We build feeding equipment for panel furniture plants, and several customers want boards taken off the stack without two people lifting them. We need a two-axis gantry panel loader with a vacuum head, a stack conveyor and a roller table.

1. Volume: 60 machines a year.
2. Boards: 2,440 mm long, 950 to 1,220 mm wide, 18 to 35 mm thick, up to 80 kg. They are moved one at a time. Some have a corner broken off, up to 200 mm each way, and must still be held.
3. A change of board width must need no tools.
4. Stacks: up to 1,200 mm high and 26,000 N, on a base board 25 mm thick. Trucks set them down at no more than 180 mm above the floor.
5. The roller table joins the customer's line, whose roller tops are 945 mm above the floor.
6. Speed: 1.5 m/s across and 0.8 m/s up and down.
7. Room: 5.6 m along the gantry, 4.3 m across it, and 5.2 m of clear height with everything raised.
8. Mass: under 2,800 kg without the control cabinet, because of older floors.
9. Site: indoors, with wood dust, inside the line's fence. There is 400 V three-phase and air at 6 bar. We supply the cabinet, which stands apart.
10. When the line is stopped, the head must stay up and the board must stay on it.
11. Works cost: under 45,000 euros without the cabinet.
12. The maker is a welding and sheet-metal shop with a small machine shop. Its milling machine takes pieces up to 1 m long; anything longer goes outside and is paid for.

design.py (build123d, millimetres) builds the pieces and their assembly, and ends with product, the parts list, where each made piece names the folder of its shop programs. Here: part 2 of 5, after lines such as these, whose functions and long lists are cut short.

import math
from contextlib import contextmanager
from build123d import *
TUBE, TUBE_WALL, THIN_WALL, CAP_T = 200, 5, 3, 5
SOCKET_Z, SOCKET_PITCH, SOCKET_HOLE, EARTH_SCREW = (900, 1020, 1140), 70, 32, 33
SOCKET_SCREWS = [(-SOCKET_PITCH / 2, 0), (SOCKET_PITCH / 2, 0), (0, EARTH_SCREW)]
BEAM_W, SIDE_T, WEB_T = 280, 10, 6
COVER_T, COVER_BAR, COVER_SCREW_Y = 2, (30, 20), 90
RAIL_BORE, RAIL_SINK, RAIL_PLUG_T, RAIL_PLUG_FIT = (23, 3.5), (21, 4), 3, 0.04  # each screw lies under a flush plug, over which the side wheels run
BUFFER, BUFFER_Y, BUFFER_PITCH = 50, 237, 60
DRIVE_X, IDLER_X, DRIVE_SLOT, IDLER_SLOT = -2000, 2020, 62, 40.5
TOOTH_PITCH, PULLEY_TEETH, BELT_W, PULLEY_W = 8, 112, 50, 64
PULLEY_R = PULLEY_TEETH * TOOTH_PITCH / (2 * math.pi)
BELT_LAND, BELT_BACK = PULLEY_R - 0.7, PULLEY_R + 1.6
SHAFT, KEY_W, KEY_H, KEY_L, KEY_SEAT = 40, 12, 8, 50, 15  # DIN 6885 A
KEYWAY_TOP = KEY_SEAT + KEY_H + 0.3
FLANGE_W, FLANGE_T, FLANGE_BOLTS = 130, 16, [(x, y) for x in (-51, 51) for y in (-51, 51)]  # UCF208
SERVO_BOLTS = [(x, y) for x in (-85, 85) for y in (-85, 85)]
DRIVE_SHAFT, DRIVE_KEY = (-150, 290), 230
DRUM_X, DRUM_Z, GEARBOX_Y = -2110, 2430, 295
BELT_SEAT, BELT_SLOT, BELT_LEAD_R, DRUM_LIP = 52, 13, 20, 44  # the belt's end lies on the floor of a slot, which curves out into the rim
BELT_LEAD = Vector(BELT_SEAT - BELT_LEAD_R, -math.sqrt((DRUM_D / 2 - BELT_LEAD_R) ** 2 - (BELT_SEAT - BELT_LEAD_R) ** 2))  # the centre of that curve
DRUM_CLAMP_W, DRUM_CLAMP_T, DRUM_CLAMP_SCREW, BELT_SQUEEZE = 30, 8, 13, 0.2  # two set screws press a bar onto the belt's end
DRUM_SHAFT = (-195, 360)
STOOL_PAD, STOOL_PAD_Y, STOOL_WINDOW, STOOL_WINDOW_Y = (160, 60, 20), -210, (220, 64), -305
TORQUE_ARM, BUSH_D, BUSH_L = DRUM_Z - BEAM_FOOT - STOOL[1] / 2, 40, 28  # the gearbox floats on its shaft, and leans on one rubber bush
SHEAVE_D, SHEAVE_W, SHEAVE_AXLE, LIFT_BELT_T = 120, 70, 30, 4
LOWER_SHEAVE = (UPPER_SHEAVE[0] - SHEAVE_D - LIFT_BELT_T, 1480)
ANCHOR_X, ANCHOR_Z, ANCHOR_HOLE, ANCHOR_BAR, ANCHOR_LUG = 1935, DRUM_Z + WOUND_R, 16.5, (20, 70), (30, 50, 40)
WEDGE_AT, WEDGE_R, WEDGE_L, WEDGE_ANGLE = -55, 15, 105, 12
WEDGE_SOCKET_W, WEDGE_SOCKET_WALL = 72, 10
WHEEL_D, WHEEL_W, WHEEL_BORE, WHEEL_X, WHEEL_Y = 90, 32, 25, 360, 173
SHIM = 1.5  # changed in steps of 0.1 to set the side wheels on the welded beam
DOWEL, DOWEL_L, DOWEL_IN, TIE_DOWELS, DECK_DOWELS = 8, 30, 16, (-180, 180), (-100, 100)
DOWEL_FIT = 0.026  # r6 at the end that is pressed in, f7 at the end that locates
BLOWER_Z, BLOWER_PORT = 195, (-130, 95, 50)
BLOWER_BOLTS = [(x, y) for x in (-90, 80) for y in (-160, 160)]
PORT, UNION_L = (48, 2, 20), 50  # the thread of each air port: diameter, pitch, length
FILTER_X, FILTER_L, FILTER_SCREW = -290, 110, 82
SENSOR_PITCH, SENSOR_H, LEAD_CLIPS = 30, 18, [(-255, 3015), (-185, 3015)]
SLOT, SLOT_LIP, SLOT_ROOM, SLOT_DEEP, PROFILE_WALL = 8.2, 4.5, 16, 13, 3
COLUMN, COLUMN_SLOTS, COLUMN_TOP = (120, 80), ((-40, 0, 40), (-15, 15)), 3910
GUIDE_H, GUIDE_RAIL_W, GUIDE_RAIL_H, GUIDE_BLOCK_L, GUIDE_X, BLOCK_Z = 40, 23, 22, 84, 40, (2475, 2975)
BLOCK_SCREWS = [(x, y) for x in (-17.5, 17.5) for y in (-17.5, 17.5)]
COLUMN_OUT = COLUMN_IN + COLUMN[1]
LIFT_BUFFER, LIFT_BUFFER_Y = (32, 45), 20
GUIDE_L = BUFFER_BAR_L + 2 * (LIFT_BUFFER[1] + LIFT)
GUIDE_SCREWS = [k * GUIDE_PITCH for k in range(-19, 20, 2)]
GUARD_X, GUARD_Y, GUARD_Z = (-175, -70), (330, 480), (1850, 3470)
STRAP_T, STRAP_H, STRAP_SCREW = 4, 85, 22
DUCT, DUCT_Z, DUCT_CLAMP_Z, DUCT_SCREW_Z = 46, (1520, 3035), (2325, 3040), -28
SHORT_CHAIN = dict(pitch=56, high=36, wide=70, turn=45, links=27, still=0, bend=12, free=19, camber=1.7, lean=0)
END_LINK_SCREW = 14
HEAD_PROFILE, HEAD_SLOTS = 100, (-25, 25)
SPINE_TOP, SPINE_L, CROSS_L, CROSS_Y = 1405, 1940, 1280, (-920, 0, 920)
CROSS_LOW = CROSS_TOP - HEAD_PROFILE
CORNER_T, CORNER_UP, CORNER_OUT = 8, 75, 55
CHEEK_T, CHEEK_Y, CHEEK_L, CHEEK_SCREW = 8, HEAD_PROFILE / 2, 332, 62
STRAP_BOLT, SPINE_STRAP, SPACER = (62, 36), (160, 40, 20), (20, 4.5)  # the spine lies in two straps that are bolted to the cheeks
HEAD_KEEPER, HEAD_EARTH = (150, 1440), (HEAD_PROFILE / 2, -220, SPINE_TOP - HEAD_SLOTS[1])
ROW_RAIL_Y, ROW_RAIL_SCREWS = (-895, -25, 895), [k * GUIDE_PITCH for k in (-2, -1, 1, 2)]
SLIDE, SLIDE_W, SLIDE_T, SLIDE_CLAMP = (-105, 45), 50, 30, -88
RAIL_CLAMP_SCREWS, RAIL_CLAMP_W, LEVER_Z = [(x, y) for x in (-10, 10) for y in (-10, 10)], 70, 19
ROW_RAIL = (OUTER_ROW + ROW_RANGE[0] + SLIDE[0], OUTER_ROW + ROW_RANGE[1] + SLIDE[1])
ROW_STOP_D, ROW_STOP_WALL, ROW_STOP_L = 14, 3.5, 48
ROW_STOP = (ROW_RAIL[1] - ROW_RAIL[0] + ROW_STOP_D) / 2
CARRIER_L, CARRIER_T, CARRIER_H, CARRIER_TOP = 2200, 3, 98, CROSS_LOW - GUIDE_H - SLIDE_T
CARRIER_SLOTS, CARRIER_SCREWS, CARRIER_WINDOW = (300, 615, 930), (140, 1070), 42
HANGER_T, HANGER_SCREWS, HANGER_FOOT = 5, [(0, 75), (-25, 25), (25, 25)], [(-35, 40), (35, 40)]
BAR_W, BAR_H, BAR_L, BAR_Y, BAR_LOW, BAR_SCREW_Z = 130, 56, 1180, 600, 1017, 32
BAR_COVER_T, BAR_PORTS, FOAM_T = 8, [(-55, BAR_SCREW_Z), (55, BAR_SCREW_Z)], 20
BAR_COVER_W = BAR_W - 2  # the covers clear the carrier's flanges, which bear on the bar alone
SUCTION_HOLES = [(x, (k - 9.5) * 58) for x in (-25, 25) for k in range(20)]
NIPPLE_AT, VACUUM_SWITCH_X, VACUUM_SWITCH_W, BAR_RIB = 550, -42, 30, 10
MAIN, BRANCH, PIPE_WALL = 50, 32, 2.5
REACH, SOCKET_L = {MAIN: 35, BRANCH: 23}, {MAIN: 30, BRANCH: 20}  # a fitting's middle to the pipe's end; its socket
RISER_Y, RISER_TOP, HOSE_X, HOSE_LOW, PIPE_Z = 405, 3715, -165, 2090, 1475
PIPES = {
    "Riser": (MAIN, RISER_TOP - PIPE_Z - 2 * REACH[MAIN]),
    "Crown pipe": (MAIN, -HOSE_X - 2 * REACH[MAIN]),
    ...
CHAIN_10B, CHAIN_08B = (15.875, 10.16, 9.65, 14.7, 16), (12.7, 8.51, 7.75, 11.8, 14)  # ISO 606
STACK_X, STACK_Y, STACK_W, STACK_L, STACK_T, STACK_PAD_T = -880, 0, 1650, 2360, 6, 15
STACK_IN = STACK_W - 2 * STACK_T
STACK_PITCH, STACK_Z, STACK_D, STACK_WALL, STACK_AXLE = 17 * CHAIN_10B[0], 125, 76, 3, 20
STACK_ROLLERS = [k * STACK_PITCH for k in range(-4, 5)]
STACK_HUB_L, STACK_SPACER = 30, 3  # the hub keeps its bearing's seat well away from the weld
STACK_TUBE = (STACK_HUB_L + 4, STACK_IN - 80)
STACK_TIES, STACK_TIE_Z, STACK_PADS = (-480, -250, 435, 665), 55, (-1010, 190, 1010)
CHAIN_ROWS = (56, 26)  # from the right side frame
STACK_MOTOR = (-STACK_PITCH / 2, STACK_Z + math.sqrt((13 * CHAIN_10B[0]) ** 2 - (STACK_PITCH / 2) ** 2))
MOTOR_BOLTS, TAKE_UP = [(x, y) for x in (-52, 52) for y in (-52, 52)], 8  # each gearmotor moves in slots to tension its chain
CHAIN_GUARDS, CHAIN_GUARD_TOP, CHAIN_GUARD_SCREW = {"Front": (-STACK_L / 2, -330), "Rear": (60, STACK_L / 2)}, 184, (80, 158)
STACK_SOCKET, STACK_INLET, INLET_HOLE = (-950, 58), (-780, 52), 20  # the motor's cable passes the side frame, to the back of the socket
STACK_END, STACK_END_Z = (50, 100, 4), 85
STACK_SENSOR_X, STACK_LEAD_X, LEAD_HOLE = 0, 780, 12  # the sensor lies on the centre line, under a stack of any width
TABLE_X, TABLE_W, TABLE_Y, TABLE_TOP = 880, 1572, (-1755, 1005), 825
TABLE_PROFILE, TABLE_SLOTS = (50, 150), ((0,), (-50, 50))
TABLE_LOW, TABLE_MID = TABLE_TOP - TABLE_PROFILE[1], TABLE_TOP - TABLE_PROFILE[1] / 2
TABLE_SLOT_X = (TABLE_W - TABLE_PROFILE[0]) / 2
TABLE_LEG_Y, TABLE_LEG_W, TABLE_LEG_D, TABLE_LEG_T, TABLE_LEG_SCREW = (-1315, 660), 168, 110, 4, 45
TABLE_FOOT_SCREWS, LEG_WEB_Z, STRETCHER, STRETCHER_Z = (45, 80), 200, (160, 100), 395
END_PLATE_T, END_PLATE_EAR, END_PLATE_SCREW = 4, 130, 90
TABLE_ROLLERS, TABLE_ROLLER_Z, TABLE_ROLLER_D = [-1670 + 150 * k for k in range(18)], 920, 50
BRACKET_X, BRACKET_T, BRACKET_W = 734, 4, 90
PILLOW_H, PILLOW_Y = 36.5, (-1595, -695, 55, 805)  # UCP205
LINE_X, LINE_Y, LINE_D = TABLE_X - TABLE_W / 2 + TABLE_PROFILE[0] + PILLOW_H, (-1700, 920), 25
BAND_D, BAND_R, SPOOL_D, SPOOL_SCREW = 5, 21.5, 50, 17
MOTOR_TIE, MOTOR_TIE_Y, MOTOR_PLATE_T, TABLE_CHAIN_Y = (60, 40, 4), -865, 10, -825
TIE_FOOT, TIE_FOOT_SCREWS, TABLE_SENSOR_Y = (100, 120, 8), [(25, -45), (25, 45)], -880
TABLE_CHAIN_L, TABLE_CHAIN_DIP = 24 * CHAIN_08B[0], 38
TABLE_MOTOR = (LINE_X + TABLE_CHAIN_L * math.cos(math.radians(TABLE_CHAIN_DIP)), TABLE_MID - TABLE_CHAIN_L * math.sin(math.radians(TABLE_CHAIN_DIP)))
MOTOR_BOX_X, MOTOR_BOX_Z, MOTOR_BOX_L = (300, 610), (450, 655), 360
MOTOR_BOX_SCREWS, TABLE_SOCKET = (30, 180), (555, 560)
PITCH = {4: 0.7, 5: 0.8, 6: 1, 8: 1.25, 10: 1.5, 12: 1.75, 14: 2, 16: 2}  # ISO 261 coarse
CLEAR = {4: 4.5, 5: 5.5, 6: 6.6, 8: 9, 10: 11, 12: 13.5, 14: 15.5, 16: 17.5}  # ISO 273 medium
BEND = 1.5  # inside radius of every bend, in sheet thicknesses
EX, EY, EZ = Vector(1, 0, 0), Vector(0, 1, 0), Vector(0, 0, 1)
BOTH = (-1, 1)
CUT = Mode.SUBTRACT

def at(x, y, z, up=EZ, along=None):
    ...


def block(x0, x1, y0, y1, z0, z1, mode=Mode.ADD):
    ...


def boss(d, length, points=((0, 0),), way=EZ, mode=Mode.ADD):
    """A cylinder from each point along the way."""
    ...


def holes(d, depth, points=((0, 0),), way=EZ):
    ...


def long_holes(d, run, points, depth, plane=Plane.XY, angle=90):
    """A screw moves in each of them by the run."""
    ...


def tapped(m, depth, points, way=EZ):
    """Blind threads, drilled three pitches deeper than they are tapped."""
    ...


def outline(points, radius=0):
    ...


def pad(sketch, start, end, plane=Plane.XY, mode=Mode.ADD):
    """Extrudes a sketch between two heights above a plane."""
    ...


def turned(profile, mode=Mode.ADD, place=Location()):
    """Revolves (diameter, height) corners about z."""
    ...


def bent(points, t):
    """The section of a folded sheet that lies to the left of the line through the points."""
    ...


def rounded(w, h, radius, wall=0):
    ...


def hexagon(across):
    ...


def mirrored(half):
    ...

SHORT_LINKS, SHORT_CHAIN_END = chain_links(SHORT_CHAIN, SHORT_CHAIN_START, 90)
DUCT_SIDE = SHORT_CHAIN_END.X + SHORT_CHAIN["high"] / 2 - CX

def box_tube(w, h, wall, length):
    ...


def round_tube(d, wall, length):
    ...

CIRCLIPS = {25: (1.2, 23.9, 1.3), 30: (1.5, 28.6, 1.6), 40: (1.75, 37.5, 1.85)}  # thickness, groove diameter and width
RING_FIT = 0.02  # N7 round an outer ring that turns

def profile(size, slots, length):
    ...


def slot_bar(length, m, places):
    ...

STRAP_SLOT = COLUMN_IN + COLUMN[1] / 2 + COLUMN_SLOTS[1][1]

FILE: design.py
def make_cover_strap():
    side, reach = COLUMN[0] / 2 + STRAP_T, GUARD_Y[1] - STRAP_SLOT
    with BuildPart() as strap:
        extrude(bent([(GUARD_X[1] - 30, -STRAP_T), (side, -STRAP_T), (side, reach + 15)], STRAP_T), amount=STRAP_H / 2, both=True)
        holes(CLEAR[8], STRAP_T, [(side, reach, s * STRAP_SCREW) for s in BOTH], -EX)
    return strap.part


CHAIN_SCREW_Z = SHORT_CHAIN_END.Z - SHORT_CHAIN["pitch"] * 0.75 - DUCT_CLAMP_Z[1]


def make_duct_clamp():
    side = DUCT_SIDE + STRAP_T
    with BuildPart() as clamp:
        extrude(bent([(24, -STRAP_T), (side, -STRAP_T), (side, 70)], STRAP_T), amount=STRAP_H / 2, both=True)
        holes(CLEAR[8], STRAP_T, [(GUIDE_X, 0, s * STRAP_SCREW) for s in BOTH], -EY)
        holes(CLEAR[6], STRAP_T, [(side, COLUMN_OUT + SHORT_CHAIN_END.Y + s * END_LINK_SCREW, z) for s in BOTH for z in (DUCT_SCREW_Z, CHAIN_SCREW_Z)], -EX)
    return clamp.part


def make_cable_duct():
    with BuildPart() as duct:
        extrude(rounded(DUCT, DUCT + 10, 2 * THIN_WALL, THIN_WALL), amount=DUCT_Z[1] - DUCT_Z[0])
        holes(9, THIN_WALL, [(DUCT / 2, s * END_LINK_SCREW, z + DUCT_SCREW_Z - DUCT_Z[0]) for s in BOTH for z in DUCT_CLAMP_Z], -EX)  # for M6 rivet nuts
    return duct.part


# Head

def make_spine():
    return profile((HEAD_PROFILE,) * 2, (HEAD_SLOTS,) * 2, SPINE_L)


def make_cross_beam():
    return profile((HEAD_PROFILE,) * 2, (HEAD_SLOTS,) * 2, CROSS_L)


def make_sheave_cheek():
    x, z = LOWER_SHEAVE[0], LOWER_SHEAVE[1] - SPINE_TOP
    with BuildPart() as cheek:
        pad(bent([(0, z + 45), (0, 0), (85, 0)], CHEEK_T), -CHEEK_L / 2, CHEEK_L / 2, Plane.YZ)
        chamfer(cheek.edges().filter_by(Axis.Y).group_by(Axis.Z)[-1], 55)
        holes(WHEEL_BORE, CHEEK_T, [(s * x, 0, z) for s in BOTH], EY)
        holes(CLEAR[10], CHEEK_T, [(s * HEAD_KEEPER[0], 0, HEAD_KEEPER[1] - SPINE_TOP) for s in BOTH], EY)
        holes(CLEAR[10], CHEEK_T, [(s * STRAP_BOLT[0], STRAP_BOLT[1]) for s in BOTH])
        holes(CLEAR[8], CHEEK_T, [(u, CHEEK_SCREW) for u in HEAD_SLOTS])
    return cheek.part


def make_spine_strap():
    long, wide, thick = SPINE_STRAP
    with BuildPart() as strap:
        block(-long / 2, long / 2, -wide / 2, wide / 2, -thick, 0)
        holes(10, thick, [(s * STRAP_BOLT[0], 0) for s in BOTH], -EZ)
    return strap.part


def make_spacer_tube():  # between cheek and strap; between the cheeks it keeps a slack belt on its sheave
    return round_tube(*SPACER, HEAD_PROFILE)


def make_row_slot_bar():
    return slot_bar(2 * ROW_STOP + 24, 6, (-ROW_STOP, *ROW_RAIL_SCREWS, ROW_STOP))


def make_row_stop():
    return round_tube(ROW_STOP_D, ROW_STOP_WALL, ROW_STOP_L)


def make_row_slide():
    with BuildPart() as slide:
        block(*SLIDE, -SLIDE_W / 2, SLIDE_W / 2, 0, SLIDE_T)
        holes(CLEAR[6], SLIDE_T, BLOCK_SCREWS + [(SLIDE_CLAMP + x, y) for x, y in RAIL_CLAMP_SCREWS])
    return slide.part


def make_row_hanger():
    rise = CROSS_LOW - CARRIER_TOP
    with BuildPart() as hanger:
        pad(bent([(0, rise + 95), (0, 0), (58, 0)], HANGER_T), -100, 100, Plane.YZ)
        for s in BOTH:
            pad(outline([(s * 100, 30), (s * 100, rise + 95), (s * 18, rise + 95)]), -HANGER_T, 0, Plane.XZ, CUT)
        holes(CLEAR[8], HANGER_T, [(x, 0, rise + z) for x, z in HANGER_SCREWS], EY)
        holes(CLEAR[6], HANGER_T, [(25 * (k - 1.5), 0, 34) for k in range(4)], EY)
        holes(CLEAR[8], HANGER_T, HANGER_FOOT)
    return hanger.part


HANGER_Y = CROSS_Y[-1] + HEAD_PROFILE / 2


def row_carrier(d, fixings):
    side = BAR_W / 2 + CARRIER_T
    between = [(a + b) / 2 for a, b in zip(CARRIER_SLOTS, CARRIER_SLOTS[1:])]
    with BuildPart() as carrier:
        pad(bent([(side, -CARRIER_H), (side, 0), (-side, 0), (-side, -CARRIER_H)], CARRIER_T), -CARRIER_L / 2, CARRIER_L / 2, Plane.XZ)
        with BuildSketch(Plane.YZ):
            with Locations(*[(s * y, -55) for y in CARRIER_SLOTS for s in BOTH]):
                SlotOverall(170, 14)
            with Locations(*[(s * y, -CARRIER_WINDOW) for y in (CARRIER_SCREWS[0], *between) for s in BOTH]):
                Trapezoid(80, 36, 48, rotation=180)
            with Locations(*[(s * y, BAR_LOW + BAR_SCREW_Z - CARRIER_TOP) for y in CARRIER_SCREWS for s in BOTH]):
                Circle(CLEAR[6] / 2)
        extrude(amount=side, both=True, mode=CUT)
        holes(d, CARRIER_T, fixings, -EZ)
    return carrier.part


def make_inner_carrier():
    return row_carrier(CLEAR[8], [(x, s * (HANGER_Y + y)) for x, y in HANGER_FOOT for s in BOTH])


def make_outer_carrier():
    return row_carrier(CLEAR[6], [(u, y + v) for y in ROW_RAIL_Y for u, v in BLOCK_SCREWS])


def suction_section():
    with BuildSketch() as section:
        with Locations((0, BAR_H / 2)):
            RectangleRounded(BAR_W, BAR_H, 2)
            RectangleRounded(BAR_W - 10, BAR_H - 2 * THIN_WALL, 3, mode=CUT)
        for x, wide in ((0, 36), (VACUUM_SWITCH_X, 18)):
            with Locations((x, BAR_H - BAR_RIB / 2)):
                Rectangle(wide, BAR_RIB)
        with Locations(*BAR_PORTS):
            Circle(7)
            Circle((5 - PITCH[5]) / 2, mode=CUT)
        with Locations((-BAR_W / 2, 12), (BAR_W / 2, 12)):
            Rectangle(4, 5, mode=CUT)
    return section.sketch


def make_suction_bar():
    with BuildPart() as bar:
        extrude(suction_section(), amount=BAR_L / 2, both=True)
        for s in BOTH:
            holes(5, 14, [(x, y, s * BAR_L / 2) for x, y in BAR_PORTS], EZ * -s)
            tapped(6, 10.5, [(s * BAR_W / 2, BAR_SCREW_Z, y - BAR_Y) for y in CARRIER_SCREWS], EX * -s)  # they stop short of the chamber
        holes(2, THIN_WALL, [(x, 0, z) for x, z in SUCTION_HOLES], EY)  # small, so that uncovered cells leak little
        holes(24, BAR_RIB, [(0, BAR_H, NIPPLE_AT)], -EY)
        holes(10, BAR_RIB, [(VACUUM_SWITCH_X, BAR_H, NIPPLE_AT)], -EY)
    return bar.part


def make_bar_cover():
    with BuildPart() as cover:
        extrude(Pos(0, BAR_H / 2) * rounded(BAR_COVER_W, BAR_H, 4), amount=BAR_COVER_T)
        with Locations(*[(x, y, BAR_COVER_T) for x, y in BAR_PORTS]):
            CounterSinkHole(CLEAR[5] / 2, 5.6, counter_sink_angle=90)
    return cover.part


def make_foam_pad():  # soft enough for the vacuum to squeeze it by 30 %
    with BuildPart() as foam:
        block(-BAR_W / 2, BAR_W / 2, -BAR_L / 2 - BAR_COVER_T, BAR_L / 2 + BAR_COVER_T, 0, FOAM_T)
        holes(30, FOAM_T, SUCTION_HOLES)
    return foam.part


def make_pipe(name):
    d, length = PIPES[name]
    return round_tube(d, PIPE_WALL, length)


# Stack conveyor

def stack_side(side, top):
    """The web stands on x = 0, and the flange points to the conveyor's middle."""
    with BuildPart() as frame:
        pad(bent([(0, top), (0, STACK_PAD_T), (-side * 60, STACK_PAD_T)][::-side], STACK_T), -STACK_L / 2, STACK_L / 2, Plane.XZ)
        holes(CLEAR[10], STACK_T, [(0, y, STACK_Z) for y in STACK_ROLLERS] + [(0, y, STACK_TIE_Z) for y in STACK_TIES], EX * -side)
        if side > 0:
            inset, z = CHAIN_GUARD_SCREW
            holes(6, STACK_T, [(0, y, z) for a, b in CHAIN_GUARDS.values() for y in (a + inset, b - inset)], -EX)
            holes(5, STACK_T, [(0, STACK_SOCKET[0] + u, STACK_SOCKET[1] + v) for u, v in SOCKET_SCREWS], -EX)
            holes(SOCKET_HOLE, STACK_T, [(0, *STACK_SOCKET)], -EX)
            holes(INLET_HOLE, STACK_T, [(0, *STACK_INLET)], -EX)
    return frame.part


def make_stack_left_side():
    return stack_side(-1, 155)


def make_stack_right_side():
    return stack_side(1, 175)


def make_stack_end():
    _, high, wall = STACK_END
    with BuildPart() as end:
        add(box_tube(*STACK_END, STACK_IN))
        holes(4, wall, [(0, high / 2, STACK_SENSOR_X + s * SENSOR_PITCH / 2) for s in BOTH], -EY)
        holes(LEAD_HOLE, wall, [(0, high / 2, STACK_SENSOR_X), (0, wall - high / 2, STACK_LEAD_X)], -EY)
    return end.part


def make_stack_pad():
    with BuildPart() as plate:
        extrude(rounded(130, 80, 8), amount=STACK_PAD_T)
        holes(CLEAR[14], STACK_PAD_T, [(42, 0)])  # floor anchor
    return plate.part


def make_stack_shoe():
    with BuildPart() as shoe:
        block(-25, 40, -15, 15, 0, STACK_PAD_T)
    return shoe.part


def stack_rod(d):
    with BuildPart() as rod:
        boss(d, STACK_IN)
        tapped(10, 22, [(0, 0, 0)])
        tapped(10, 22, [(0, 0, STACK_IN)], -EZ)
    return rod.part


def make_stack_tie():
    return stack_rod(25)


def make_stack_axle():
    return stack_rod(STACK_AXLE - 0.04)  # the inner rings stand still, and slide on


def make_stack_spacer():
    return round_tube(28, 3.75, STACK_SPACER)


def make_stack_roller():
    return round_tube(STACK_D, STACK_WALL, STACK_TUBE[1] - STACK_TUBE[0])


def make_stack_hub():
    plug, end, (_, seat, wide, _) = STACK_D - 2 * STACK_WALL - 0.2, -STACK_HUB_L, BEARINGS[6204]
    with BuildPart() as hub:
        turned([(seat + 2, end), (STACK_D - 2, end), (STACK_D - 1, end + 0.5), (STACK_D - 1, 0), (plug, 0), (plug, 9), (plug - 2, 10), (seat - 6, 10),
                (seat - 6, end + wide), (seat - RING_FIT, end + wide), (seat - RING_FIT, end + 1)])
    return hub.part


def make_stack_motor_plate():
    low = 60 - STACK_MOTOR[1]
    with BuildPart() as plate:
        with BuildSketch() as sketch:
            add(outline(mirrored([(95, low), (95, -60), (80, 95)])))
            fillet(sketch.vertices().group_by(Axis.Y)[-1], 60)
        extrude(amount=8)
        long_holes(70.4, TAKE_UP, [(0, 0)], 8)
        long_holes(CLEAR[10], TAKE_UP, MOTOR_BOLTS, 8)
    return plate.part


def chain_guard(which):
    (a, b), (inset, z) = CHAIN_GUARDS[which], CHAIN_GUARD_SCREW
    with BuildPart() as guard:
        pad(bent([(COVER_T, -42), (COVER_T, 0), (-84, 0), (-84, STACK_Z + 12 - CHAIN_GUARD_TOP)], COVER_T), a - b, 0, Plane.XZ)
        holes(STACK_D + 8, 20, [(-70, y - a, STACK_Z - CHAIN_GUARD_TOP) for y in STACK_ROLLERS], -EX)
        holes(CLEAR[6], COVER_T, [(0, y, z - CHAIN_GUARD_TOP) for y in (inset, b - a - inset)], EX)
    return guard.part


def make_front_chain_guard():
    return chain_guard("Front")


def make_rear_chain_guard():
    return chain_guard("Rear")


# Roller table

def make_table_leg():
    half, waist, top = TABLE_LEG_W / 2, STRETCHER_Z + STRETCHER[1] / 2, TABLE_LOW
    tab = half - (BEND + 1) * TABLE_LEG_T - 4
    with BuildPart() as leg:
        pad(bent([(TABLE_LEG_D, half), (0, half), (0, -half), (TABLE_LEG_D, -half)], TABLE_LEG_T), 20, top)
        block(0, TABLE_LEG_T, -tab, tab, top, TABLE_TOP - 5)
        with BuildSketch(Plane.XZ):
            with BuildLine():
                RadiusArc((TABLE_LEG_D, waist), (55, top - 60), 300)
                Polyline((55, top - 60), (55, top), (TABLE_LEG_D, top), (TABLE_LEG_D, waist))
            make_face()
        extrude(amount=half, both=True, mode=CUT)
        holes(CLEAR[8], TABLE_LEG_T, [(0, s * TABLE_LEG_SCREW, TABLE_MID + z) for s in BOTH for z in TABLE_SLOTS[1]], EX)
        long_holes(CLEAR[8], 12, [(s * TABLE_LEG_SCREW, z) for s in BOTH for z in TABLE_FOOT_SCREWS], TABLE_LEG_T, Plane.YZ)  # they level the table
    return leg.part


def make_leg_web():
    half = TABLE_LEG_W / 2 - TABLE_LEG_T
    with BuildPart() as web:
        block(0, TABLE_LEG_D - TABLE_LEG_T, -half, half, 0, TABLE_LEG_T)
        chamfer(web.edges().filter_by(Axis.Z).group_by(Axis.X)[0], 10)
    return web.part


def make_table_foot():
    with BuildPart() as foot:
        pad(bent([(0, 100), (0, 0), (TABLE_LEG_D - TABLE_LEG_T, 0)], 8), -70, 70, Plane.XZ)
        holes(8, 8, [(0, s * TABLE_LEG_SCREW, z) for s in BOTH for z in TABLE_FOOT_SCREWS], EX)
        holes(CLEAR[12], 8, [(75, 0)])  # floor anchor
    return foot.part


def make_stretcher():
    return box_tube(*STRETCHER, THIN_WALL, TABLE_W - 22)


def make_table_side():
    return profile(TABLE_PROFILE, TABLE_SLOTS, TABLE_Y[1] - TABLE_Y[0])


ROLLERS_MID = (TABLE_ROLLERS[0] + TABLE_ROLLERS[-1]) / 2


def make_table_slot_bar():
    return slot_bar(TABLE_ROLLERS[-1] - TABLE_ROLLERS[0] + 60, 8, [y - ROLLERS_MID for y in TABLE_ROLLERS])


def make_table_end():
    side = TABLE_W / 2 + END_PLATE_T
    with BuildPart() as plate:
        extrude(bent([(-side, END_PLATE_EAR), (-side, 0), (side, 0), (side, END_PLATE_EAR)], END_PLATE_T), amount=TABLE_PROFILE[1] / 2, both=True)
        holes(CLEAR[8], 2 * side, [(-side, END_PLATE_SCREW, z) for z in TABLE_SLOTS[1]], EX)
        with BuildSketch(Plane.XZ):
            with Locations((55 - side, 0)):
                SlotOverall(70, 16, rotation=90)
        extrude(amount=-END_PLATE_T, mode=CUT)
    return plate.part


def make_roller_bracket():
    rise = TABLE_ROLLER_Z - TABLE_TOP
    with BuildPart() as bracket:
        pad(bent([(0, rise + 21), (0, 0), (50, 0)], BRACKET_T), -BRACKET_W / 2, BRACKET_W / 2, Plane.XZ)
        fillet(bracket.edges().filter_by(Axis.X).group_by(Axis.Z)[-1], 22)
        pad(Pos(0, rise) * hexagon(11.3), 0, BRACKET_T, Plane.YZ, CUT)
        holes(CLEAR[8], BRACKET_T, [(TABLE_SLOT_X - BRACKET_X, 0)])
    return bracket.part


def band_groove(z):
    root = 2 * BAND_R - BAND_D
    turned([(root, z - 3), (TABLE_ROLLER_D + 2, z - 3), (TABLE_ROLLER_D + 2, z + 3), (root, z + 3)], CUT)


def make_spool():
    with BuildPart() as spool:
        boss(SPOOL_D, 36, [(0, 0, -10)])
        holes(LINE_D + 0.2, 36, [(0, 0, -10)])
        chamfer(spool.edges().filter_by(GeomType.CIRCLE), 0.5)
        band_groove(0)
        holes(6, SPOOL_D / 2, [(0, 0, SPOOL_SCREW)], EX)
    return spool.part


SPROCKET_SCREW = 17


def make_line_shaft():
    with BuildPart() as shaft:
        boss(LINE_D, LINE_Y[1] - LINE_Y[0])
        holes(6, LINE_D, [(-LINE_D / 2, 0, TABLE_CHAIN_Y - SPROCKET_SCREW - LINE_Y[0])], EX)
    return shaft.part


def make_motor_tie():  # a closed section, stiff against the twist of motor and chain
    wide, high, wall = MOTOR_TIE
    with BuildPart() as tie:
        add(box_tube(*MOTOR_TIE, TABLE_W - 2 * TABLE_PROFILE[0] - 12))
        holes(4, wall, [(TABLE_SENSOR_Y - MOTOR_TIE_Y + wide / 2, high / 2, s * SENSOR_PITCH / 2) for s in BOTH], -EY)
    return tie.part


def make_motor_tie_foot():
    long, wide, thick = TIE_FOOT
    with BuildPart() as foot:
        extrude(Pos(long / 2, 0) * rounded(long, wide, 8), amount=thick)
        holes(CLEAR[8], thick, TIE_FOOT_SCREWS)
    return foot.part


def make_table_motor_plate():
    wide, top = MOTOR_BOX_X[1] - MOTOR_BOX_X[0], TABLE_LOW + MOTOR_TIE[1] - 10 - MOTOR_BOX_Z[0]
    motor, socket = (Vector(x - MOTOR_BOX_X[0], z - MOTOR_BOX_Z[0]) for x, z in (TABLE_MOTOR, TABLE_SOCKET))
    with BuildPart() as plate:
        block(COVER_T, wide - COVER_T, COVER_T, top, -MOTOR_PLATE_T, 0)
        fillet(plate.edges().filter_by(Axis.Z), 6)
        for d, points in ((70.4, [(0, 0)]), (CLEAR[10], MOTOR_BOLTS)):
            long_holes(d, TAKE_UP, points, -MOTOR_PLATE_T, Plane.XY.shift_origin(motor), -TABLE_CHAIN_DIP)
        holes(5, MOTOR_PLATE_T, [socket + (v, u) for u, v in SOCKET_SCREWS], -EZ)
        holes(SOCKET_HOLE, MOTOR_PLATE_T, [socket], -EZ)
        for x, way in ((COVER_T, EX), (wide - COVER_T, -EX)):
            tapped(5, 12, [(x, z, -MOTOR_PLATE_T / 2) for z in MOTOR_BOX_SCREWS], way)
    return plate.part


def make_motor_box():
    wide, high = MOTOR_BOX_X[1] - MOTOR_BOX_X[0], MOTOR_BOX_Z[1] - MOTOR_BOX_Z[0]
    with BuildPart() as box:
        pad(bent([(0, high), (0, 0), (wide, 0), (wide, high)], COVER_T), -MOTOR_PLATE_T - 5, MOTOR_BOX_L)
        holes(CLEAR[5], wide, [(0, z, -MOTOR_PLATE_T / 2) for z in MOTOR_BOX_SCREWS], EX)
    return box.part


def make_motor_box_front():
    with BuildPart() as front:
        block(0, MOTOR_BOX_X[1] - MOTOR_BOX_X[0], 0, MOTOR_BOX_Z[1] - MOTOR_BOX_Z[0], 0, COVER_T)
        fillet(front.edges().filter_by(Axis.Z), (BEND + 1) * COVER_T)
    return front.part


# Standard parts

def shank(m, length):
    return [(0, -length), (m - 1.2, -length), (m, 0.6 - length)]


def make_cap_screw(m, length):  # ISO 4762
    head, key = {4: (7, 3), 5: (8.5, 4), 6: (10, 5), 8: (13, 6), 10: (16, 8), 12: (18, 10), 16: (24, 14)}[m]
    with BuildPart() as screw:
        turned(shank(m, length) + [(m, 0), (head, 0), (head, 0.9 * m), (head - 0.18 * m, m), (0, m)])
        pad(hexagon(key), 0.45 * m, m, mode=CUT)
    return screw.part


def make_button_screw(m, length):  # ISO 7380
    head, key = 1.75 * m, {6: 4, 8: 5, 10: 6}[m]
    with BuildPart() as screw:
        turned(shank(m, length) + [(m, 0), (head, 0), (head, 0.08 * m), (0.8 * head, 0.36 * m), (0.48 * head, 0.55 * m), (0, 0.55 * m)])
        pad(hexagon(key), 0.22 * m, m, mode=CUT)
    return screw.part


def make_sunk_screw(m, length):  # ISO 10642
    with BuildPart() as screw:
        turned(shank(m, length) + [(m, -0.62 * m), (2.24 * m, 0), (0, 0)])
        pad(hexagon(0.6 * m), -0.44 * m, 0, mode=CUT)
    return screw.part


HEXAGONS = {8: (13, 5.3, 6.8), 10: (16, 6.4, 8.4), 12: (18, 7.5, 10.8), 14: (21, 8.8, 12.8), 16: (24, 10, 14.8)}  # flats, bolt's head, nut


def make_bolt(m, length):  # ISO 4017
    with BuildPart() as bolt:
        turned(shank(m, length) + [(m, 0), (0, 0)])
        pad(hexagon(HEXAGONS[m][0]), 0, HEXAGONS[m][1])
    return bolt.part


def make_nut(m):  # ISO 4032
    with BuildPart() as nut:
        pad(hexagon(HEXAGONS[m][0]), 0, HEXAGONS[m][2])
        holes(m, HEXAGONS[m][2])
    return nut.part


def make_lock_nut(m):  # ISO 7040
    flats, _, high = HEXAGONS[m]
    with BuildPart() as nut:
        add(make_nut(m))
        turned([(m, high), (0.94 * flats, high), (0.8 * flats, high + 0.3 * m), (m, high + 0.3 * m)])
    return nut.part


def make_rivet_nut():  # M6, as it is once set
    with BuildPart() as nut:
        turned([(7.2, 0), (9, 0), (9, -THIN_WALL), (12, -THIN_WALL), (12, -4.7), (9, -4.7), (9, -11.2), (6, -11.2), (6, -4.7), (7.2, -4.2)])
    return nut.part


def make_set_screw(m, length):  # ISO 4026
    with BuildPart() as screw:
        turned(shank(m, length) + [(m, 0), (0, 0)])
        pad(hexagon(m / 2), -0.39 * length, 0, mode=CUT)
    return screw.part


WASHER_T, THICK_WASHERS = 2, {8: (23, 7.3, 4), 12: (35, 11, 5)}  # outside, width of the ring, thickness


def make_washer(m):  # ISO 7089
    return round_tube(2 * m, (m - 0.5) / 2, WASHER_T)


def make_thick_washer(m):  # DIN 6340
    return round_tube(*THICK_WASHERS[m])


def make_shim_ring():  # DIN 988
    return round_tube(14, 2.95, SHIM)


def make_dowel():
    with BuildPart() as dowel:
        boss(DOWEL + DOWEL_FIT, DOWEL_IN)
        boss(DOWEL - DOWEL_FIT, DOWEL_L)
        rims = dowel.edges().filter_by(GeomType.CIRCLE).sort_by(Axis.Z)
        chamfer([rims[0], rims[-1]], 0.6)
    return dowel.part


def make_rail_plug():
    with BuildPart() as plug:
        boss(RAIL_BORE[0] + RAIL_PLUG_FIT, RAIL_PLUG_T, way=-EZ)
        chamfer(plug.edges().sort_by(Axis.Z)[0], 0.4)
    return plug.part


def make_spring_pin():  # ISO 8752
    return round_tube(6, 1.2, 40)


def make_circlip(d):  # DIN 471
    thick, root, _ = CIRCLIPS[d]
    with BuildPart() as clip:
        boss(d + 6, thick)
        holes(root, thick)
        block(0, d, -1.5, 1.5, 0, thick, CUT)
    return clip.part

def make_key():
    with BuildPart() as key:
        with BuildSketch():
            SlotOverall(KEY_L, KEY_W)
        extrude(amount=KEY_H)
    return key.part


def make_slot_nut(m):
    with BuildPart() as nut:
        pad(outline(mirrored([(4.5, -6), (6.75, -4), (6.75, 0), (3.9, 0), (3.9, 1.2)])), -11, 11, Plane.YZ)
        holes(m, 8, [(0, 0, -6)])
    return nut.part


def make_eye_bolt():  # DIN 580 M16
    with BuildPart() as eye:
        turned(shank(16, 27) + [(16, 0), (35, 0), (33, 12), (0, 12)])
        with Locations(at(0, 0, 32, EY)):
            Torus(24.5, 7)
    return eye.part


def make_buffer():
    with BuildPart() as buffer:
        turned(shank(10, 28) + [(10, 0), (BUFFER, 0), (BUFFER, 12), (28, BUFFER), (0, BUFFER)])
    return buffer.part


def make_lift_buffer():
    d, long = LIFT_BUFFER
    with BuildPart() as buffer:
        turned(shank(8, 20) + [(8, 0), (d, 0), (d, long - 4), (d - 6, long), (0, long)])
    return buffer.part


def make_torque_bush():
    """Its sleeve is 4 wider than the bolt, and is clamped where the gearbox puts it."""
    with BuildPart() as bush:
        turned([(16, 0), (25, 0), (25, 2), (BUSH_D, 2), (BUSH_D, BUSH_L - 2), (25, BUSH_L - 2), (25, BUSH_L), (16, BUSH_L)])
    return bush.part


def make_grommet(hole, wall):  # without the thin skin that closes round the cables
    with BuildPart() as grommet:
        turned([(hole - 6, -3), (hole - 1, -3), (1.1 * hole, 0), (hole, 0), (hole, wall), (hole + 6, wall), (hole + 6, wall + 3), (hole - 6, wall + 3)])
    return grommet.part


# Bearings and guides

BEARINGS = {6204: (20, 47, 14, 28.6), 6206: (30, 62, 16, 40), 6208: (40, 80, 18, 52)}  # bore, outside, width, inner ring


def raceway(d, middle, play=0):
    return [(d + play, middle - 3), (d + 6 + play, middle), (d + play, middle + 3)]


def make_inner_ring(number):
    bore, _, wide, ring = BEARINGS[number]
    with BuildPart() as inner:
        turned([(bore, 0), (ring, 0), *raceway(ring, wide / 2), (ring, wide), (bore, wide)])
    return inner.part


def make_outer_ring(number):
    _, outside, wide, ring = BEARINGS[number]
    with BuildPart() as outer:
        turned([(ring + 0.06, 0.3), (outside - 6, 0.3), (outside - 6, 0), (outside, 0), (outside, wide), (outside - 6, wide), (outside - 6, wide - 0.3), (ring + 0.06, wide - 0.3),
                *raceway(ring, wide / 2, 0.06)[::-1]])
    return outer.part


def make_flange_unit():  # UCF208
    with BuildPart() as unit:
        extrude(rounded(FLANGE_W, FLANGE_W, 14), amount=FLANGE_T)
        turned([(0, FLANGE_T), (100, FLANGE_T), (92, 36), (0, 36)])
        turned([(0, 0), (51.9, 0), *raceway(51.8, 21, 0.1), (51.9, 36), (0, 36)], CUT)
        holes(16, FLANGE_T, FLANGE_BOLTS)
    return unit.part


def make_flange_unit_ring():
    with BuildPart() as ring:
        turned([(SHAFT, 2), (51.8, 2), *raceway(51.8, 21), (51.8, 51.2), (SHAFT, 51.2)])
        holes(8, 30, [(0, 0, 43)], EX)
    return ring.part


def make_pillow_block():  # UCP205
    with BuildPart() as unit:
        block(-PILLOW_H, 15 - PILLOW_H, -70, 70, -19, 19)
        block(-PILLOW_H, 0, -30, 30, -12, 12)
        boss(68, 26, [(0, 0, -13)])
        turned([(0, -20), (33.8, -20), *raceway(33.7, 0, 0.1), (33.8, 20), (0, 20)], CUT)
        long_holes(13, 5, [(-52.5, 0), (52.5, 0)], 15, Plane.YZ.offset(-PILLOW_H), 0)
    return unit.part


def make_pillow_block_ring():
    with BuildPart() as ring:
        turned([(LINE_D, -13), (33.7, -13), *raceway(33.7, 0), (33.7, 22), (LINE_D, 22)])
        holes(6, 20, [(0, 0, SPOOL_SCREW)], EX)
    return ring.part


def make_wheel():
    half = WHEEL_W / 2 - 1
    with BuildPart() as wheel:
        turned([(34.1, -half), *raceway(34, 0, 0.1), (34.1, half), (WHEEL_D - 4, half), (WHEEL_D, half - 2), (WHEEL_D, 2 - half), (WHEEL_D - 4, -half)])
    return wheel.part


def make_wheel_sleeve():
    with BuildPart() as sleeve:
        turned([(WHEEL_BORE, -WHEEL_W / 2), (34, -WHEEL_W / 2), *raceway(34, 0), (34, WHEEL_W / 2), (WHEEL_BORE, WHEEL_W / 2)])
    return sleeve.part


def guide_section(play):
    wide, waist = GUIDE_RAIL_W / 2 + play, 8.3 + play
    return outline(mirrored([(wide, 0), (wide, 10), (waist, 12.8), (waist, 15), (wide, 17.6), (wide, 21 + play), (wide - 1, GUIDE_RAIL_H + play)]))


def guide_rail(length, screws):
    with BuildPart() as rail:
        pad(guide_section(0), -length / 2, length / 2, Plane.YZ)
        with Locations(*[(x, 0, GUIDE_RAIL_H) for x in screws]):
            CounterBoreHole(3.5, 5.5, 9)
    return rail.part


def make_lift_rail():
    return guide_rail(GUIDE_L - 2, GUIDE_SCREWS)


def make_row_rail():
    return guide_rail(ROW_RAIL[1] - ROW_RAIL[0] - 2, ROW_RAIL_SCREWS)


def make_guide_block():
    with BuildPart() as runner:
        block(-29, 29, -24, 24, 5.5, GUIDE_H)
        block(-GUIDE_BLOCK_L / 2, GUIDE_BLOCK_L / 2, -23, 23, 5.5, GUIDE_H - 2)
        pad(guide_section(0.05), -GUIDE_BLOCK_L, GUIDE_BLOCK_L, Plane.YZ, CUT)
        holes(6, 9, [(x, y, GUIDE_H) for x, y in BLOCK_SCREWS], -EZ)
    return runner.part


def make_rail_clamp():
    with BuildPart() as clamp:
        block(-15, 15, -RAIL_CLAMP_W / 2, RAIL_CLAMP_W / 2, 7, GUIDE_H)
        block(-15, 15, -GUIDE_RAIL_W / 2 - 0.05, GUIDE_RAIL_W / 2 + 1, 0, GUIDE_RAIL_H + 2, CUT)
        holes(6, 11, [(x, y, GUIDE_H) for x, y in RAIL_CLAMP_SCREWS], -EZ)
        holes(8, RAIL_CLAMP_W / 2, [(0, 0, LEVER_Z)], EY)
    return clamp.part


def make_rail_clamp_lever():
    """Its tip lies on z = 0."""
    with BuildPart() as lever:
        turned([(0, 0), (7, 0), (8, 0.5), (8, 28), (13, 28), (13, 36), (18, 38), (18, 56), (14, 59), (0, 59)])
        pad(outline([(0, 44), (45, 57), (45, 64), (0, 55)], 2), -5, 5, Plane.XZ)
    return lever.part


# Belts and chains

def belt_teeth(first, count, play):
    """Corners of so many belt teeth round a pulley."""
    corners = [(-2.4 - play, 0), (-1.2 - play, 3.3 + play), (1.2 + play, 3.3 + play), (2.4 + play, 0)]
    turns = [(((k + 0.5) * TOOTH_PITCH + u) / PULLEY_R, BELT_LAND - deep) for k in range(first, first + count) for u, deep in corners]
    return [(r * math.cos(a), r * math.sin(a)) for a, r in turns]


def pulley_rim(hub):
    half = PULLEY_W / 2
    pad(outline(belt_teeth(0, PULLEY_TEETH, 0.2)), 4 - half, half - 4)
    boss(2 * PULLEY_R + 10, 4, [(0, 0, -half), (0, 0, half - 4)])
    for s in BOTH:
        turned([(hub, s * half), (hub + 4, s * 8), (250, s * 8), (254, s * half)], CUT)
    with PolarLocations(90, 6):
        Hole(24)


def make_drive_pulley():
    with BuildPart() as pulley:
        pulley_rim(80)
        boss(72, 22, [(0, 0, PULLEY_W / 2)])
        Hole(SHAFT / 2)
        block(0, KEYWAY_TOP, -KEY_W / 2, KEY_W / 2, -PULLEY_W, PULLEY_W, CUT)
        holes(8, 40, [(0, 0, 43)], -EX)
    return pulley.part


def make_idler_pulley():
    _, seat, wide, _ = BEARINGS[6208]
    with BuildPart() as pulley:
        pulley_rim(110)
        Hole(seat / 2 - 3)
        holes(seat - RING_FIT, wide, [(0, 0, -PULLEY_W / 2), (0, 0, PULLEY_W / 2 - wide)])
    return pulley.part


def make_travel_belt():  # one loop, with teeth where it lies on the pulleys
    run, quarter = (IDLER_X - DRIVE_X) / 2, PULLEY_TEETH // 4
    wrap = [(run + x, y) for x, y in [(0, -BELT_LAND), *belt_teeth(-quarter, 2 * quarter, 0), (0, BELT_LAND)]]
    with BuildPart() as belt:
        with BuildSketch():
            SlotCenterToCenter(2 * run, 2 * BELT_BACK)
            add(outline(wrap + [(-x, -y) for x, y in wrap]), mode=CUT)
        extrude(amount=BELT_W / 2, both=True)
    return belt.part


def wedge_section(layers, long=WEDGE_L):
    """The wedge with so much lying round it. The belt comes along the x axis, in line with the socket's bolt."""
    r, angle = WEDGE_R + layers, math.radians(WEDGE_ANGLE)
    heel = Vector(-r * math.sin(angle), -r * math.cos(angle))
    with BuildSketch() as sketch:
        with BuildLine():
            ThreePointArc((0, r), (r, 0), heel)
            Polyline(heel, (-long, heel.Y + (long + heel.X) * math.tan(angle)), (-long, r), (0, r))
        make_face()
    return Pos(WEDGE_AT, -WEDGE_R - LIFT_BELT_T / 2) * sketch.sketch


def make_belt_wedge():
    with BuildPart() as wedge:
        extrude(wedge_section(0), amount=BELT_W / 2, both=True)
    return wedge.part


def make_lift_belt():  # its dead end; the rest runs on as cords
    with BuildPart() as belt:
        extrude(wedge_section(LIFT_BELT_T), amount=BELT_W / 2, both=True)
        extrude(wedge_section(0), amount=BELT_W / 2, both=True, mode=CUT)
    return belt.part


def make_lift_belt_end():  # its end in the drum
    with BuildPart() as belt:
        block(BELT_SEAT, BELT_SEAT + LIFT_BELT_T, BELT_LEAD.Y, DRUM_CLAMP_W / 2, -BELT_W / 2, BELT_W / 2)
    return belt.part


def make_wedge_socket():
    half, wall = WEDGE_SOCKET_W / 2, WEDGE_SOCKET_WALL
    top, low = LIFT_BELT_T / 2 + wall, -2 * WEDGE_R - 1.5 * LIFT_BELT_T - wall
    with BuildPart() as socket:
        with BuildSketch():
            add(wedge_section(LIFT_BELT_T + wall))
            add(outline([(WEDGE_AT, top), (WEDGE_AT, low + 1), (WEDGE_AT + 12, low + 3), (8, -18), (0, 19)]))
            Circle(21)
        extrude(amount=half, both=True)
        extrude(wedge_section(LIFT_BELT_T), amount=BELT_W / 2 + 0.2, both=True, mode=CUT)
        block(WEDGE_AT - 5, half, 2 * low, -2 * low, wall - half, half - wall, CUT)
        Hole(ANCHOR_HOLE / 2)
    return socket.part


def pitch_radius(chain):
    return chain[0] / 2 / math.sin(math.pi / chain[4])


def sprocket_teeth(chain, z):
    pitch, roller, wide, _, teeth = chain
    r, seat = pitch_radius(chain), roller / 2 + 0.1
    gap = outline([(-0.5 * seat, 0.86 * seat), (-0.5 * seat, -0.86 * seat), (seat, -1.65 * seat), (seat, 1.65 * seat)])
    with BuildSketch() as wheel:
        Circle(r + 0.2 * pitch)
        with PolarLocations(r, teeth, start_angle=90):
            Circle(seat, mode=CUT)
            add(gap, mode=CUT)
    pad(wheel.sketch, z - 0.46 * wide, z + 0.46 * wide)


def make_sprocket(chain, keyed):
    with BuildPart() as sprocket:
        sprocket_teeth(chain, 0)
        boss(42, 25)
        Hole(LINE_D / 2)
        if keyed:
            block(-15.8, 0, -4, 4, -10, 25, CUT)
        holes(6, 50, [(0 if keyed else -25, 0, SPROCKET_SCREW)], EX)
    return sprocket.part


def make_sprocket_head():
    """A roller's driven end; z = 0 lies on the side frame."""
    shoulder = STACK_IN - STACK_TUBE[1]
    plug = STACK_D - 2 * STACK_WALL - 0.2
    with BuildPart() as head:
        turned([(0, 4), (60, 4), (60, shoulder - 6), (STACK_D - 1, shoulder - 6), (STACK_D - 1, shoulder), (plug, shoulder), (plug, shoulder + 15), (0, shoulder + 15)])
        for z in CHAIN_ROWS:
            sprocket_teeth(CHAIN_10B, z)
        Hole(20.5)
        holes(47 - RING_FIT, 18)
    return head.part


def make_roller_chain(chain, centres):  # the link plates run on as two bands
    pitch, roller, wide, high, teeth = chain
    r, centres = pitch_radius(chain), [Vector(c) for c in centres]
    rollers, lead = [], 0
    for a, b, c in zip(centres, centres[1:] + centres[:1], (centres * 2)[2:]):
        way, run = (b - a).normalized(), round((b - a).length / pitch)
        wrap = way.get_angle(c - b) / 360 * teeth
        while lead < run + wrap - 1e-6:
            out = way.cross(EZ) * r
            rollers.append(a + out + way * (lead * pitch) if lead < run else b + out.rotate(Axis.Z, (lead - run) * 360 / teeth))
            lead += 1
        lead -= run + wrap
    with BuildPart() as loop:
        with BuildSketch(mode=Mode.PRIVATE) as band:
            for reach, mode in ((r + high / 2, Mode.ADD), (r - high / 2, CUT)):
                if len(centres) == 2:
                    with Locations((centres[0] + centres[1]) / 2):
                        SlotCenterToCenter((centres[1] - centres[0]).length, 2 * reach, mode=mode)
                else:
                    add(Face(outline(centres).face().outer_wire().offset_2d(reach)), mode=mode)
        for start in (wide / 2, -wide / 2 - 3):
            pad(band.sketch, start, start + 3)
        boss(roller, wide + 8, [p - EZ * (wide / 2 + 4) for p in rollers])
    return loop.part


def make_table_roller():
    half = BRACKET_X - 6
    with BuildPart() as roller:
        turned([(16.1, -half), (TABLE_ROLLER_D - 3, -half), (TABLE_ROLLER_D, 2 - half), (TABLE_ROLLER_D, half - 2), (TABLE_ROLLER_D - 3, half), (16.1, half),
                (16.1, half - 20), (44, half - 20), (44, 40 - half), (16.1, 40 - half)])
        band_groove(LINE_X - TABLE_X)
    return roller.part


def make_table_roller_axle():
    with BuildPart() as axle:
        pad(hexagon(11), -BRACKET_X - 10, BRACKET_X + 10)
        for s in BOTH:
            turned([(0, s * BRACKET_X), (22, s * BRACKET_X), (22, s * (BRACKET_X - 5.9)), (16, s * (BRACKET_X - 5.9)), (16, s * (BRACKET_X - 26)), (0, s * (BRACKET_X - 26))])
    return axle.part


def make_drag_link(chain, hole=0):
    """A link of a drag chain; an end link has a foot with screw holes in place of the cross bars."""
    pitch, high, half = chain["pitch"], chain["high"], chain["wide"] / 2
    with BuildPart() as link:
        boss(high, 4.8, [(0, half - 10, 0)], EY)
        block(0, pitch / 2 + 1, half - 10, half - 5.2, -high / 2, high / 2)
        boss(0.3 * high - 0.2, 11, [(0, half - 10, 0)], EY)
        boss(high, 5, [(pitch, half - 5, 0)], EY)
        block(pitch / 2 - 1, pitch, half - 5, half, -high / 2, high / 2)
        block(pitch / 2 - 1, pitch / 2 + 1, half - 10, half, -high / 2, high / 2)
        holes(0.3 * high, 5, [(pitch, half - 5, 0)], EY)
        mirror(about=Plane.XZ)
        if hole:
            block(pitch / 4 - 8, pitch / 2, 10 - half, half - 10, -high / 2, 5 - high / 2)
            block(pitch / 2, 0.75 * pitch + 8, 11 - half, half - 11, -high / 2, 5 - high / 2)
            holes(hole, 5, [(k * pitch, s * END_LINK_SCREW, -high / 2) for k in (0.25, 0.75) for s in BOTH])
        else:
            for s in BOTH:
                block(0.2 * pitch, pitch / 2, 10 - half, half - 10, s * high / 2, s * (high / 2 - 4))
                block(pitch / 2, 0.8 * pitch, 11 - half, half - 11, s * high / 2, s * (high / 2 - 4))
    return link.part


# Motors

def motor_body(d, length, place):
    """A finned stator and a fan cowl along the place's z."""
    cowl = 0.55 * length
    turned([(0, 0), (d - 24, 0), (d - 24, cowl), (d, cowl), (d, length - 28), (d - 10, length - 10), (d - 36, length), (0, length)], place=place)
    with BuildSketch() as fins:
        with PolarLocations(d / 2 - 10, 24, start_angle=7.5):
            Rectangle(14, 4)
    pad(fins.sketch, 12, cowl, Plane(place))
    with BuildSketch() as grille:
        with PolarLocations(d / 4, 12):
            Rectangle(d / 4, 8)
    pad(grille.sketch, length - 4, length, Plane(place), CUT)


LIFT_GLANDS = [(-265, -125, -100), (-330, -125, -100)]


def make_lift_gearmotor():
    low, eye, arm = -105, BUSH_D / 2 + 7, GEARBOX_Y + STOOL_PAD_Y - BUSH_L + 2
    with BuildPart() as unit:
        pad(outline([(-175, low), (75, low), (75, 78), (-45, 78), (-80, 50), (-175, 50)], 16), -85, 85, Plane.XZ)
        block(-100, 75, -120, 85, low, low + 18)
        block(-eye, eye, arm, arm + BUSH_L - 4, -TORQUE_ARM, low)
        boss(2 * eye, BUSH_L - 4, [(0, arm, -TORQUE_ARM)], EY)
        holes(BUSH_D, BUSH_L - 4, [(0, arm, -TORQUE_ARM)], EY)
        boss(124, 182, [(0, -91, 0)], EY)
        boss(186, 22, [(-170, 0, -15)], -EX)
        motor_body(210, 425, at(-190, 0, -15, -EX))
        pad(Pos(-305, -12) * rounded(175, 122, 12), 70, 150, Plane.XZ)
        pad(Pos(-305, -12) * rounded(183, 130, 14), 132, 140, Plane.XZ)
        boss(30, 28, LIFT_GLANDS)
        boss(28, 10, [(-100, 0, 50)])
        with Locations(at(-100, 0, 80, EY)):
            Torus(20, 5)
        turned([(0, -95), (70.1, -95), *raceway(70, -60, 0.1), *raceway(70, 60, 0.1), (70.1, 95), (0, 95)], CUT, at(0, 0, 0, -EY))
    return unit.part


def hollow_shaft(start, floor, end, rows):
    with BuildPart() as shaft:
        turned([(SHAFT, start), (70, start), *raceway(70, rows[0]), *raceway(70, rows[1]), (70, end), (46, end), (46, floor + 8), (CLEAR[12], floor + 8), (CLEAR[12], floor), (SHAFT, floor)])
        block(0, KEYWAY_TOP, -KEY_W / 2, KEY_W / 2, start, floor, CUT)
    return shaft.part


def make_lift_output():
    return hollow_shaft(-94, DRUM_SHAFT[1] - GEARBOX_Y, 94, (-60, 60))


SERVO_PLUGS = [(-480, 110, -85), (-555, 110, 15)]


def make_travel_servo():
    with BuildPart() as unit:
        pad(rounded(200, 200, 12), -20, 0, Plane.XZ)
        boss(130, 22, [(0, 20, 0)], EY)
        pad(rounded(140, 140, 14), -180, -40, Plane.XZ)
        boss(120, 180, [(-70, 110, 0)], -EX)
        for start, end, size in ((-268, -250, 134), (-460, -268, 126), (-530, -460, 130)):
            pad(Pos(110, 0) * rounded(size, size, 16), start, end, Plane.YZ)
        boss(28, 22, SERVO_PLUGS[:1])
        boss(22, 26, SERVO_PLUGS[1:], EX)
        holes(180, 12, way=EY)
        turned([(0, 0), (70.1, 0), *raceway(70, 55, 0.1), *raceway(70, 160, 0.1), (70.1, 181), (0, 181)], CUT, at(0, 0, 0, EY))
        holes(CLEAR[12], 20, [(x, 0, z) for x, z in SERVO_BOLTS], EY)
    return unit.part


def make_travel_output():
    return hollow_shaft(14, DRIVE_SHAFT[1] - BEAM_W / 2, 182, (55, 160))


def inline_gearmotor(gear_d, gear_l, d, length):
    """The flange lies on z = 0 and the terminal box faces +x."""
    with BuildPart() as unit:
        turned([(0, -4), (70, -4), (70, 0), (176, 0), (176, 18), (gear_d, 28), (gear_d, gear_l - 30), (d - 24, gear_l), (0, gear_l)])
        motor_body(d, length - gear_l, at(0, 0, gear_l))
        pad(Pos(0, gear_l + 60) * rounded(90, 90, 8), d / 2 - 25, d / 2 + 35, Plane.YZ)
        turned([(0, -4), (30.1, -4), *raceway(30, 12, 0.1), *raceway(30, 50, 0.1), (30.1, 61), (0, 61)], CUT)
        holes(10, 17, MOTOR_BOLTS)
    return unit.part


def make_stack_gearmotor():
    with BuildPart() as unit:
        add(inline_gearmotor(176, 230, 176, 490))
        turned([(0, 65), (150, 65), (150, 190), (120, 205), (0, 205)], place=Pos(0, 40))  # the belly over the lower gears
        boss(12, 55, [(0, -85, 400)], -EY)  # the brake's release lever
    return unit.part


def make_table_gearmotor():
    return inline_gearmotor(150, 100, 140, 305)


def make_gearmotor_shaft():
    with BuildPart() as shaft:
        turned([(0, -46), (LINE_D - 1, -46), (LINE_D, -45), (LINE_D, -15), (30, -15), *raceway(30, 12), *raceway(30, 50), (30, 60), (0, 60)])
        block(-15.5, 0, -4, 4, -44, -17)
    return shaft.part


def make_blower():
    x, y, z = BLOWER_PORT
    with BuildPart() as blower:
        block(-110, 100, -178, 178, 0, 6)
        boss(92, 150 - x, [(x, s * y, z) for s in BOTH], EX)
        turned([(0, 120), (230, 120), (270, 135), (340, 135), (370, 160), (370, 225), (340, 250), (270, 250), (240, 235), (140, 235), (120, 280), (0, 280)], place=at(0, 0, BLOWER_Z, EX))
        motor_body(190, 325, at(120, 0, BLOWER_Z, -EX))
        pad(Pos(40, 0) * rounded(110, 110, 10), BLOWER_Z + 65, BLOWER_Z + 140)
        holes(PORT[0], PORT[2] + 2, [(x, s * y, z) for s in BOTH], EX)
        holes(MAIN - 8, 200, [(x, s * y, z) for s in BOTH], EX)
        holes(PORT[0], PORT[2] + 2, [(280, 0, BLOWER_Z)], -EX)
        holes(CLEAR[10], 6, BLOWER_BOLTS)
    return blower.part


def port_stub(bore=MAIN - 8):
    d, _, long = PORT
    return [(bore, -long), (d, -long), (d, 0)]


def make_union():  # drawn with its nut tight
    floor = UNION_L - SOCKET_L[MAIN]
    with BuildPart() as union:
        turned(port_stub() + [(60, 0), (60, 10), (76, 10), (76, 36), (60, 36), (60, UNION_L), (MAIN + 0.1, UNION_L), (MAIN + 0.1, floor), (MAIN - 8, floor)])
    return union.part


def make_silencer():
    with BuildPart() as silencer:
        turned(port_stub() + [(64, 0), (64, 294), (56, 300), (MAIN - 8, 300)])
    return silencer.part


def make_inlet_filter():  # its ports lie on x; the cartridge lifts out under the lid, and is not drawn
    low = -BLOWER_PORT[2]
    with BuildPart() as unit:
        block(-20, 20, -FILTER_SCREW - 12, FILTER_SCREW + 12, low, low + 6)
        pad(rounded(FILTER_L, 84, 12), low, 45)
        turned([(0, 45), (84, 45), (140, 60), (140, 235), (146, 235), (146, 247), (110, 260), (0, 260)])
        for s in BOTH:
            holes(PORT[0], PORT[2] + 2, [(s * FILTER_L / 2, 0)], EX * -s)
        holes(MAIN - 8, FILTER_L, [(-FILTER_L / 2, 0)], EX)
        holes(CLEAR[8], 6, [(0, s * FILTER_SCREW, low) for s in BOTH])
    return unit.part


def make_relief_valve():
    with BuildPart() as valve:
        turned(port_stub(0) + [(84, 0), (84, 70), (70, 76), (70, 100), (104, 108), (104, 200), (90, 212), (0, 212)])
        boss(66, 72, [(0, 0, 165)], -EX)
        holes(50, 50, [(-72, 0, 165)], EX)
    return valve.part


# Fittings of the head

def make_corner_bracket():
    with BuildPart() as bracket:
        pad(outline([(0, 0), (90, 0), (90, CORNER_T), (CORNER_T, 92), (0, 92)]), -54, 54, Plane.YZ)
        block(-50, 50, CORNER_T, 100, CORNER_T, 100, CUT)
        holes(CLEAR[8], CORNER_T, [(x, CORNER_OUT) for x in HEAD_SLOTS])
        holes(CLEAR[8], CORNER_T, [(x, 0, CORNER_UP) for x in (*HEAD_SLOTS, -GUIDE_X, GUIDE_X)], EY)
    return bracket.part


def make_profile_cap():  # its plug grips with ribs
    core = HEAD_PROFILE - 2 * (SLOT_DEEP + PROFILE_WALL)
    with BuildPart() as cap:
        extrude(rounded(HEAD_PROFILE, HEAD_PROFILE, 4), amount=4)
        extrude(rounded(core, core, 6, 2), amount=-10)
    return cap.part


def make_elbow(d):
    """Its sockets open toward +x and +z."""
    reach = REACH[d]
    with BuildPart() as elbow:
        with BuildSketch(Plane.XY.offset(reach)):
            Circle(d / 2 + 3)
            Circle(d / 2 - 2.5, mode=CUT)
        revolve(axis=Axis((reach, 0, reach), -EY), revolution_arc=90)
        for way in (EX, EZ):
            boss(d + 10, SOCKET_L[d], [way * reach], way)
            holes(d + 0.1, SOCKET_L[d], [way * reach], way)
    return elbow.part


def make_tee(d, run):
    """It runs along x and branches toward +z."""
    reach = REACH[d]
    with BuildPart() as tee:
        boss(d + 8, 2 * reach, [EX * -reach], EX)
        boss(d + 6, reach)
        for way, bore in ((EX, run), (-EX, run), (EZ, d)):
            boss(d + 10, SOCKET_L[d], [way * reach], way)
            holes(bore + 0.1, SOCKET_L[d], [way * reach], way)
        holes(run - 5, 2 * reach, [EX * -reach], EX)
        holes(d - 7, reach)
    return tee.part


def make_hose_tail(d):  # drawn with the hose's end and its clip
    with BuildPart() as tail:
        turned([(d - 7, 0), (d, 0), (d, SOCKET_L[d]), (d + 8, SOCKET_L[d]), (d + 8, d), (d + 2, d), (d + 2, 1.5 * d), (d + 7, 1.5 * d), (d + 7, 1.75 * d), (d + 2, 1.75 * d), (d + 2, 2 * d), (d - 7, 2 * d)])
    return tail.part


def make_pipe_clip():
    rise = RISER_Y - COLUMN_OUT
    with BuildPart() as clip:
        block(-50, 50, -10, 10, 0, 8)
        block(-16, 16, -10, 10, 8, rise)
        boss(MAIN + 10, 20, [(0, -10, rise)], EY)
        holes(MAIN, 20, [(0, -10, rise)], EY)
        block(-4, 4, -10, 10, rise, rise + MAIN, CUT)
        holes(CLEAR[8], 8, [(s * GUIDE_X, 0) for s in BOTH])
    return clip.part


NIPPLE_H = 60


def make_hose_nipple():
    with BuildPart() as nipple:
        turned([(0, -BAR_RIB), (24, -BAR_RIB), (24, 0), (32, 0), (32, 35), (37, 35), (37, 47), (32, 47), (32, NIPPLE_H), (0, NIPPLE_H)])
        pad(hexagon(36), 0, 14)
        Hole(9.5)
    return nipple.part


ACTUATOR_Z, ACTUATOR_END, ACTUATOR_SCREWS = 138, 60, [(x, y) for x in (-35, 35) for y in (-37, 37)]
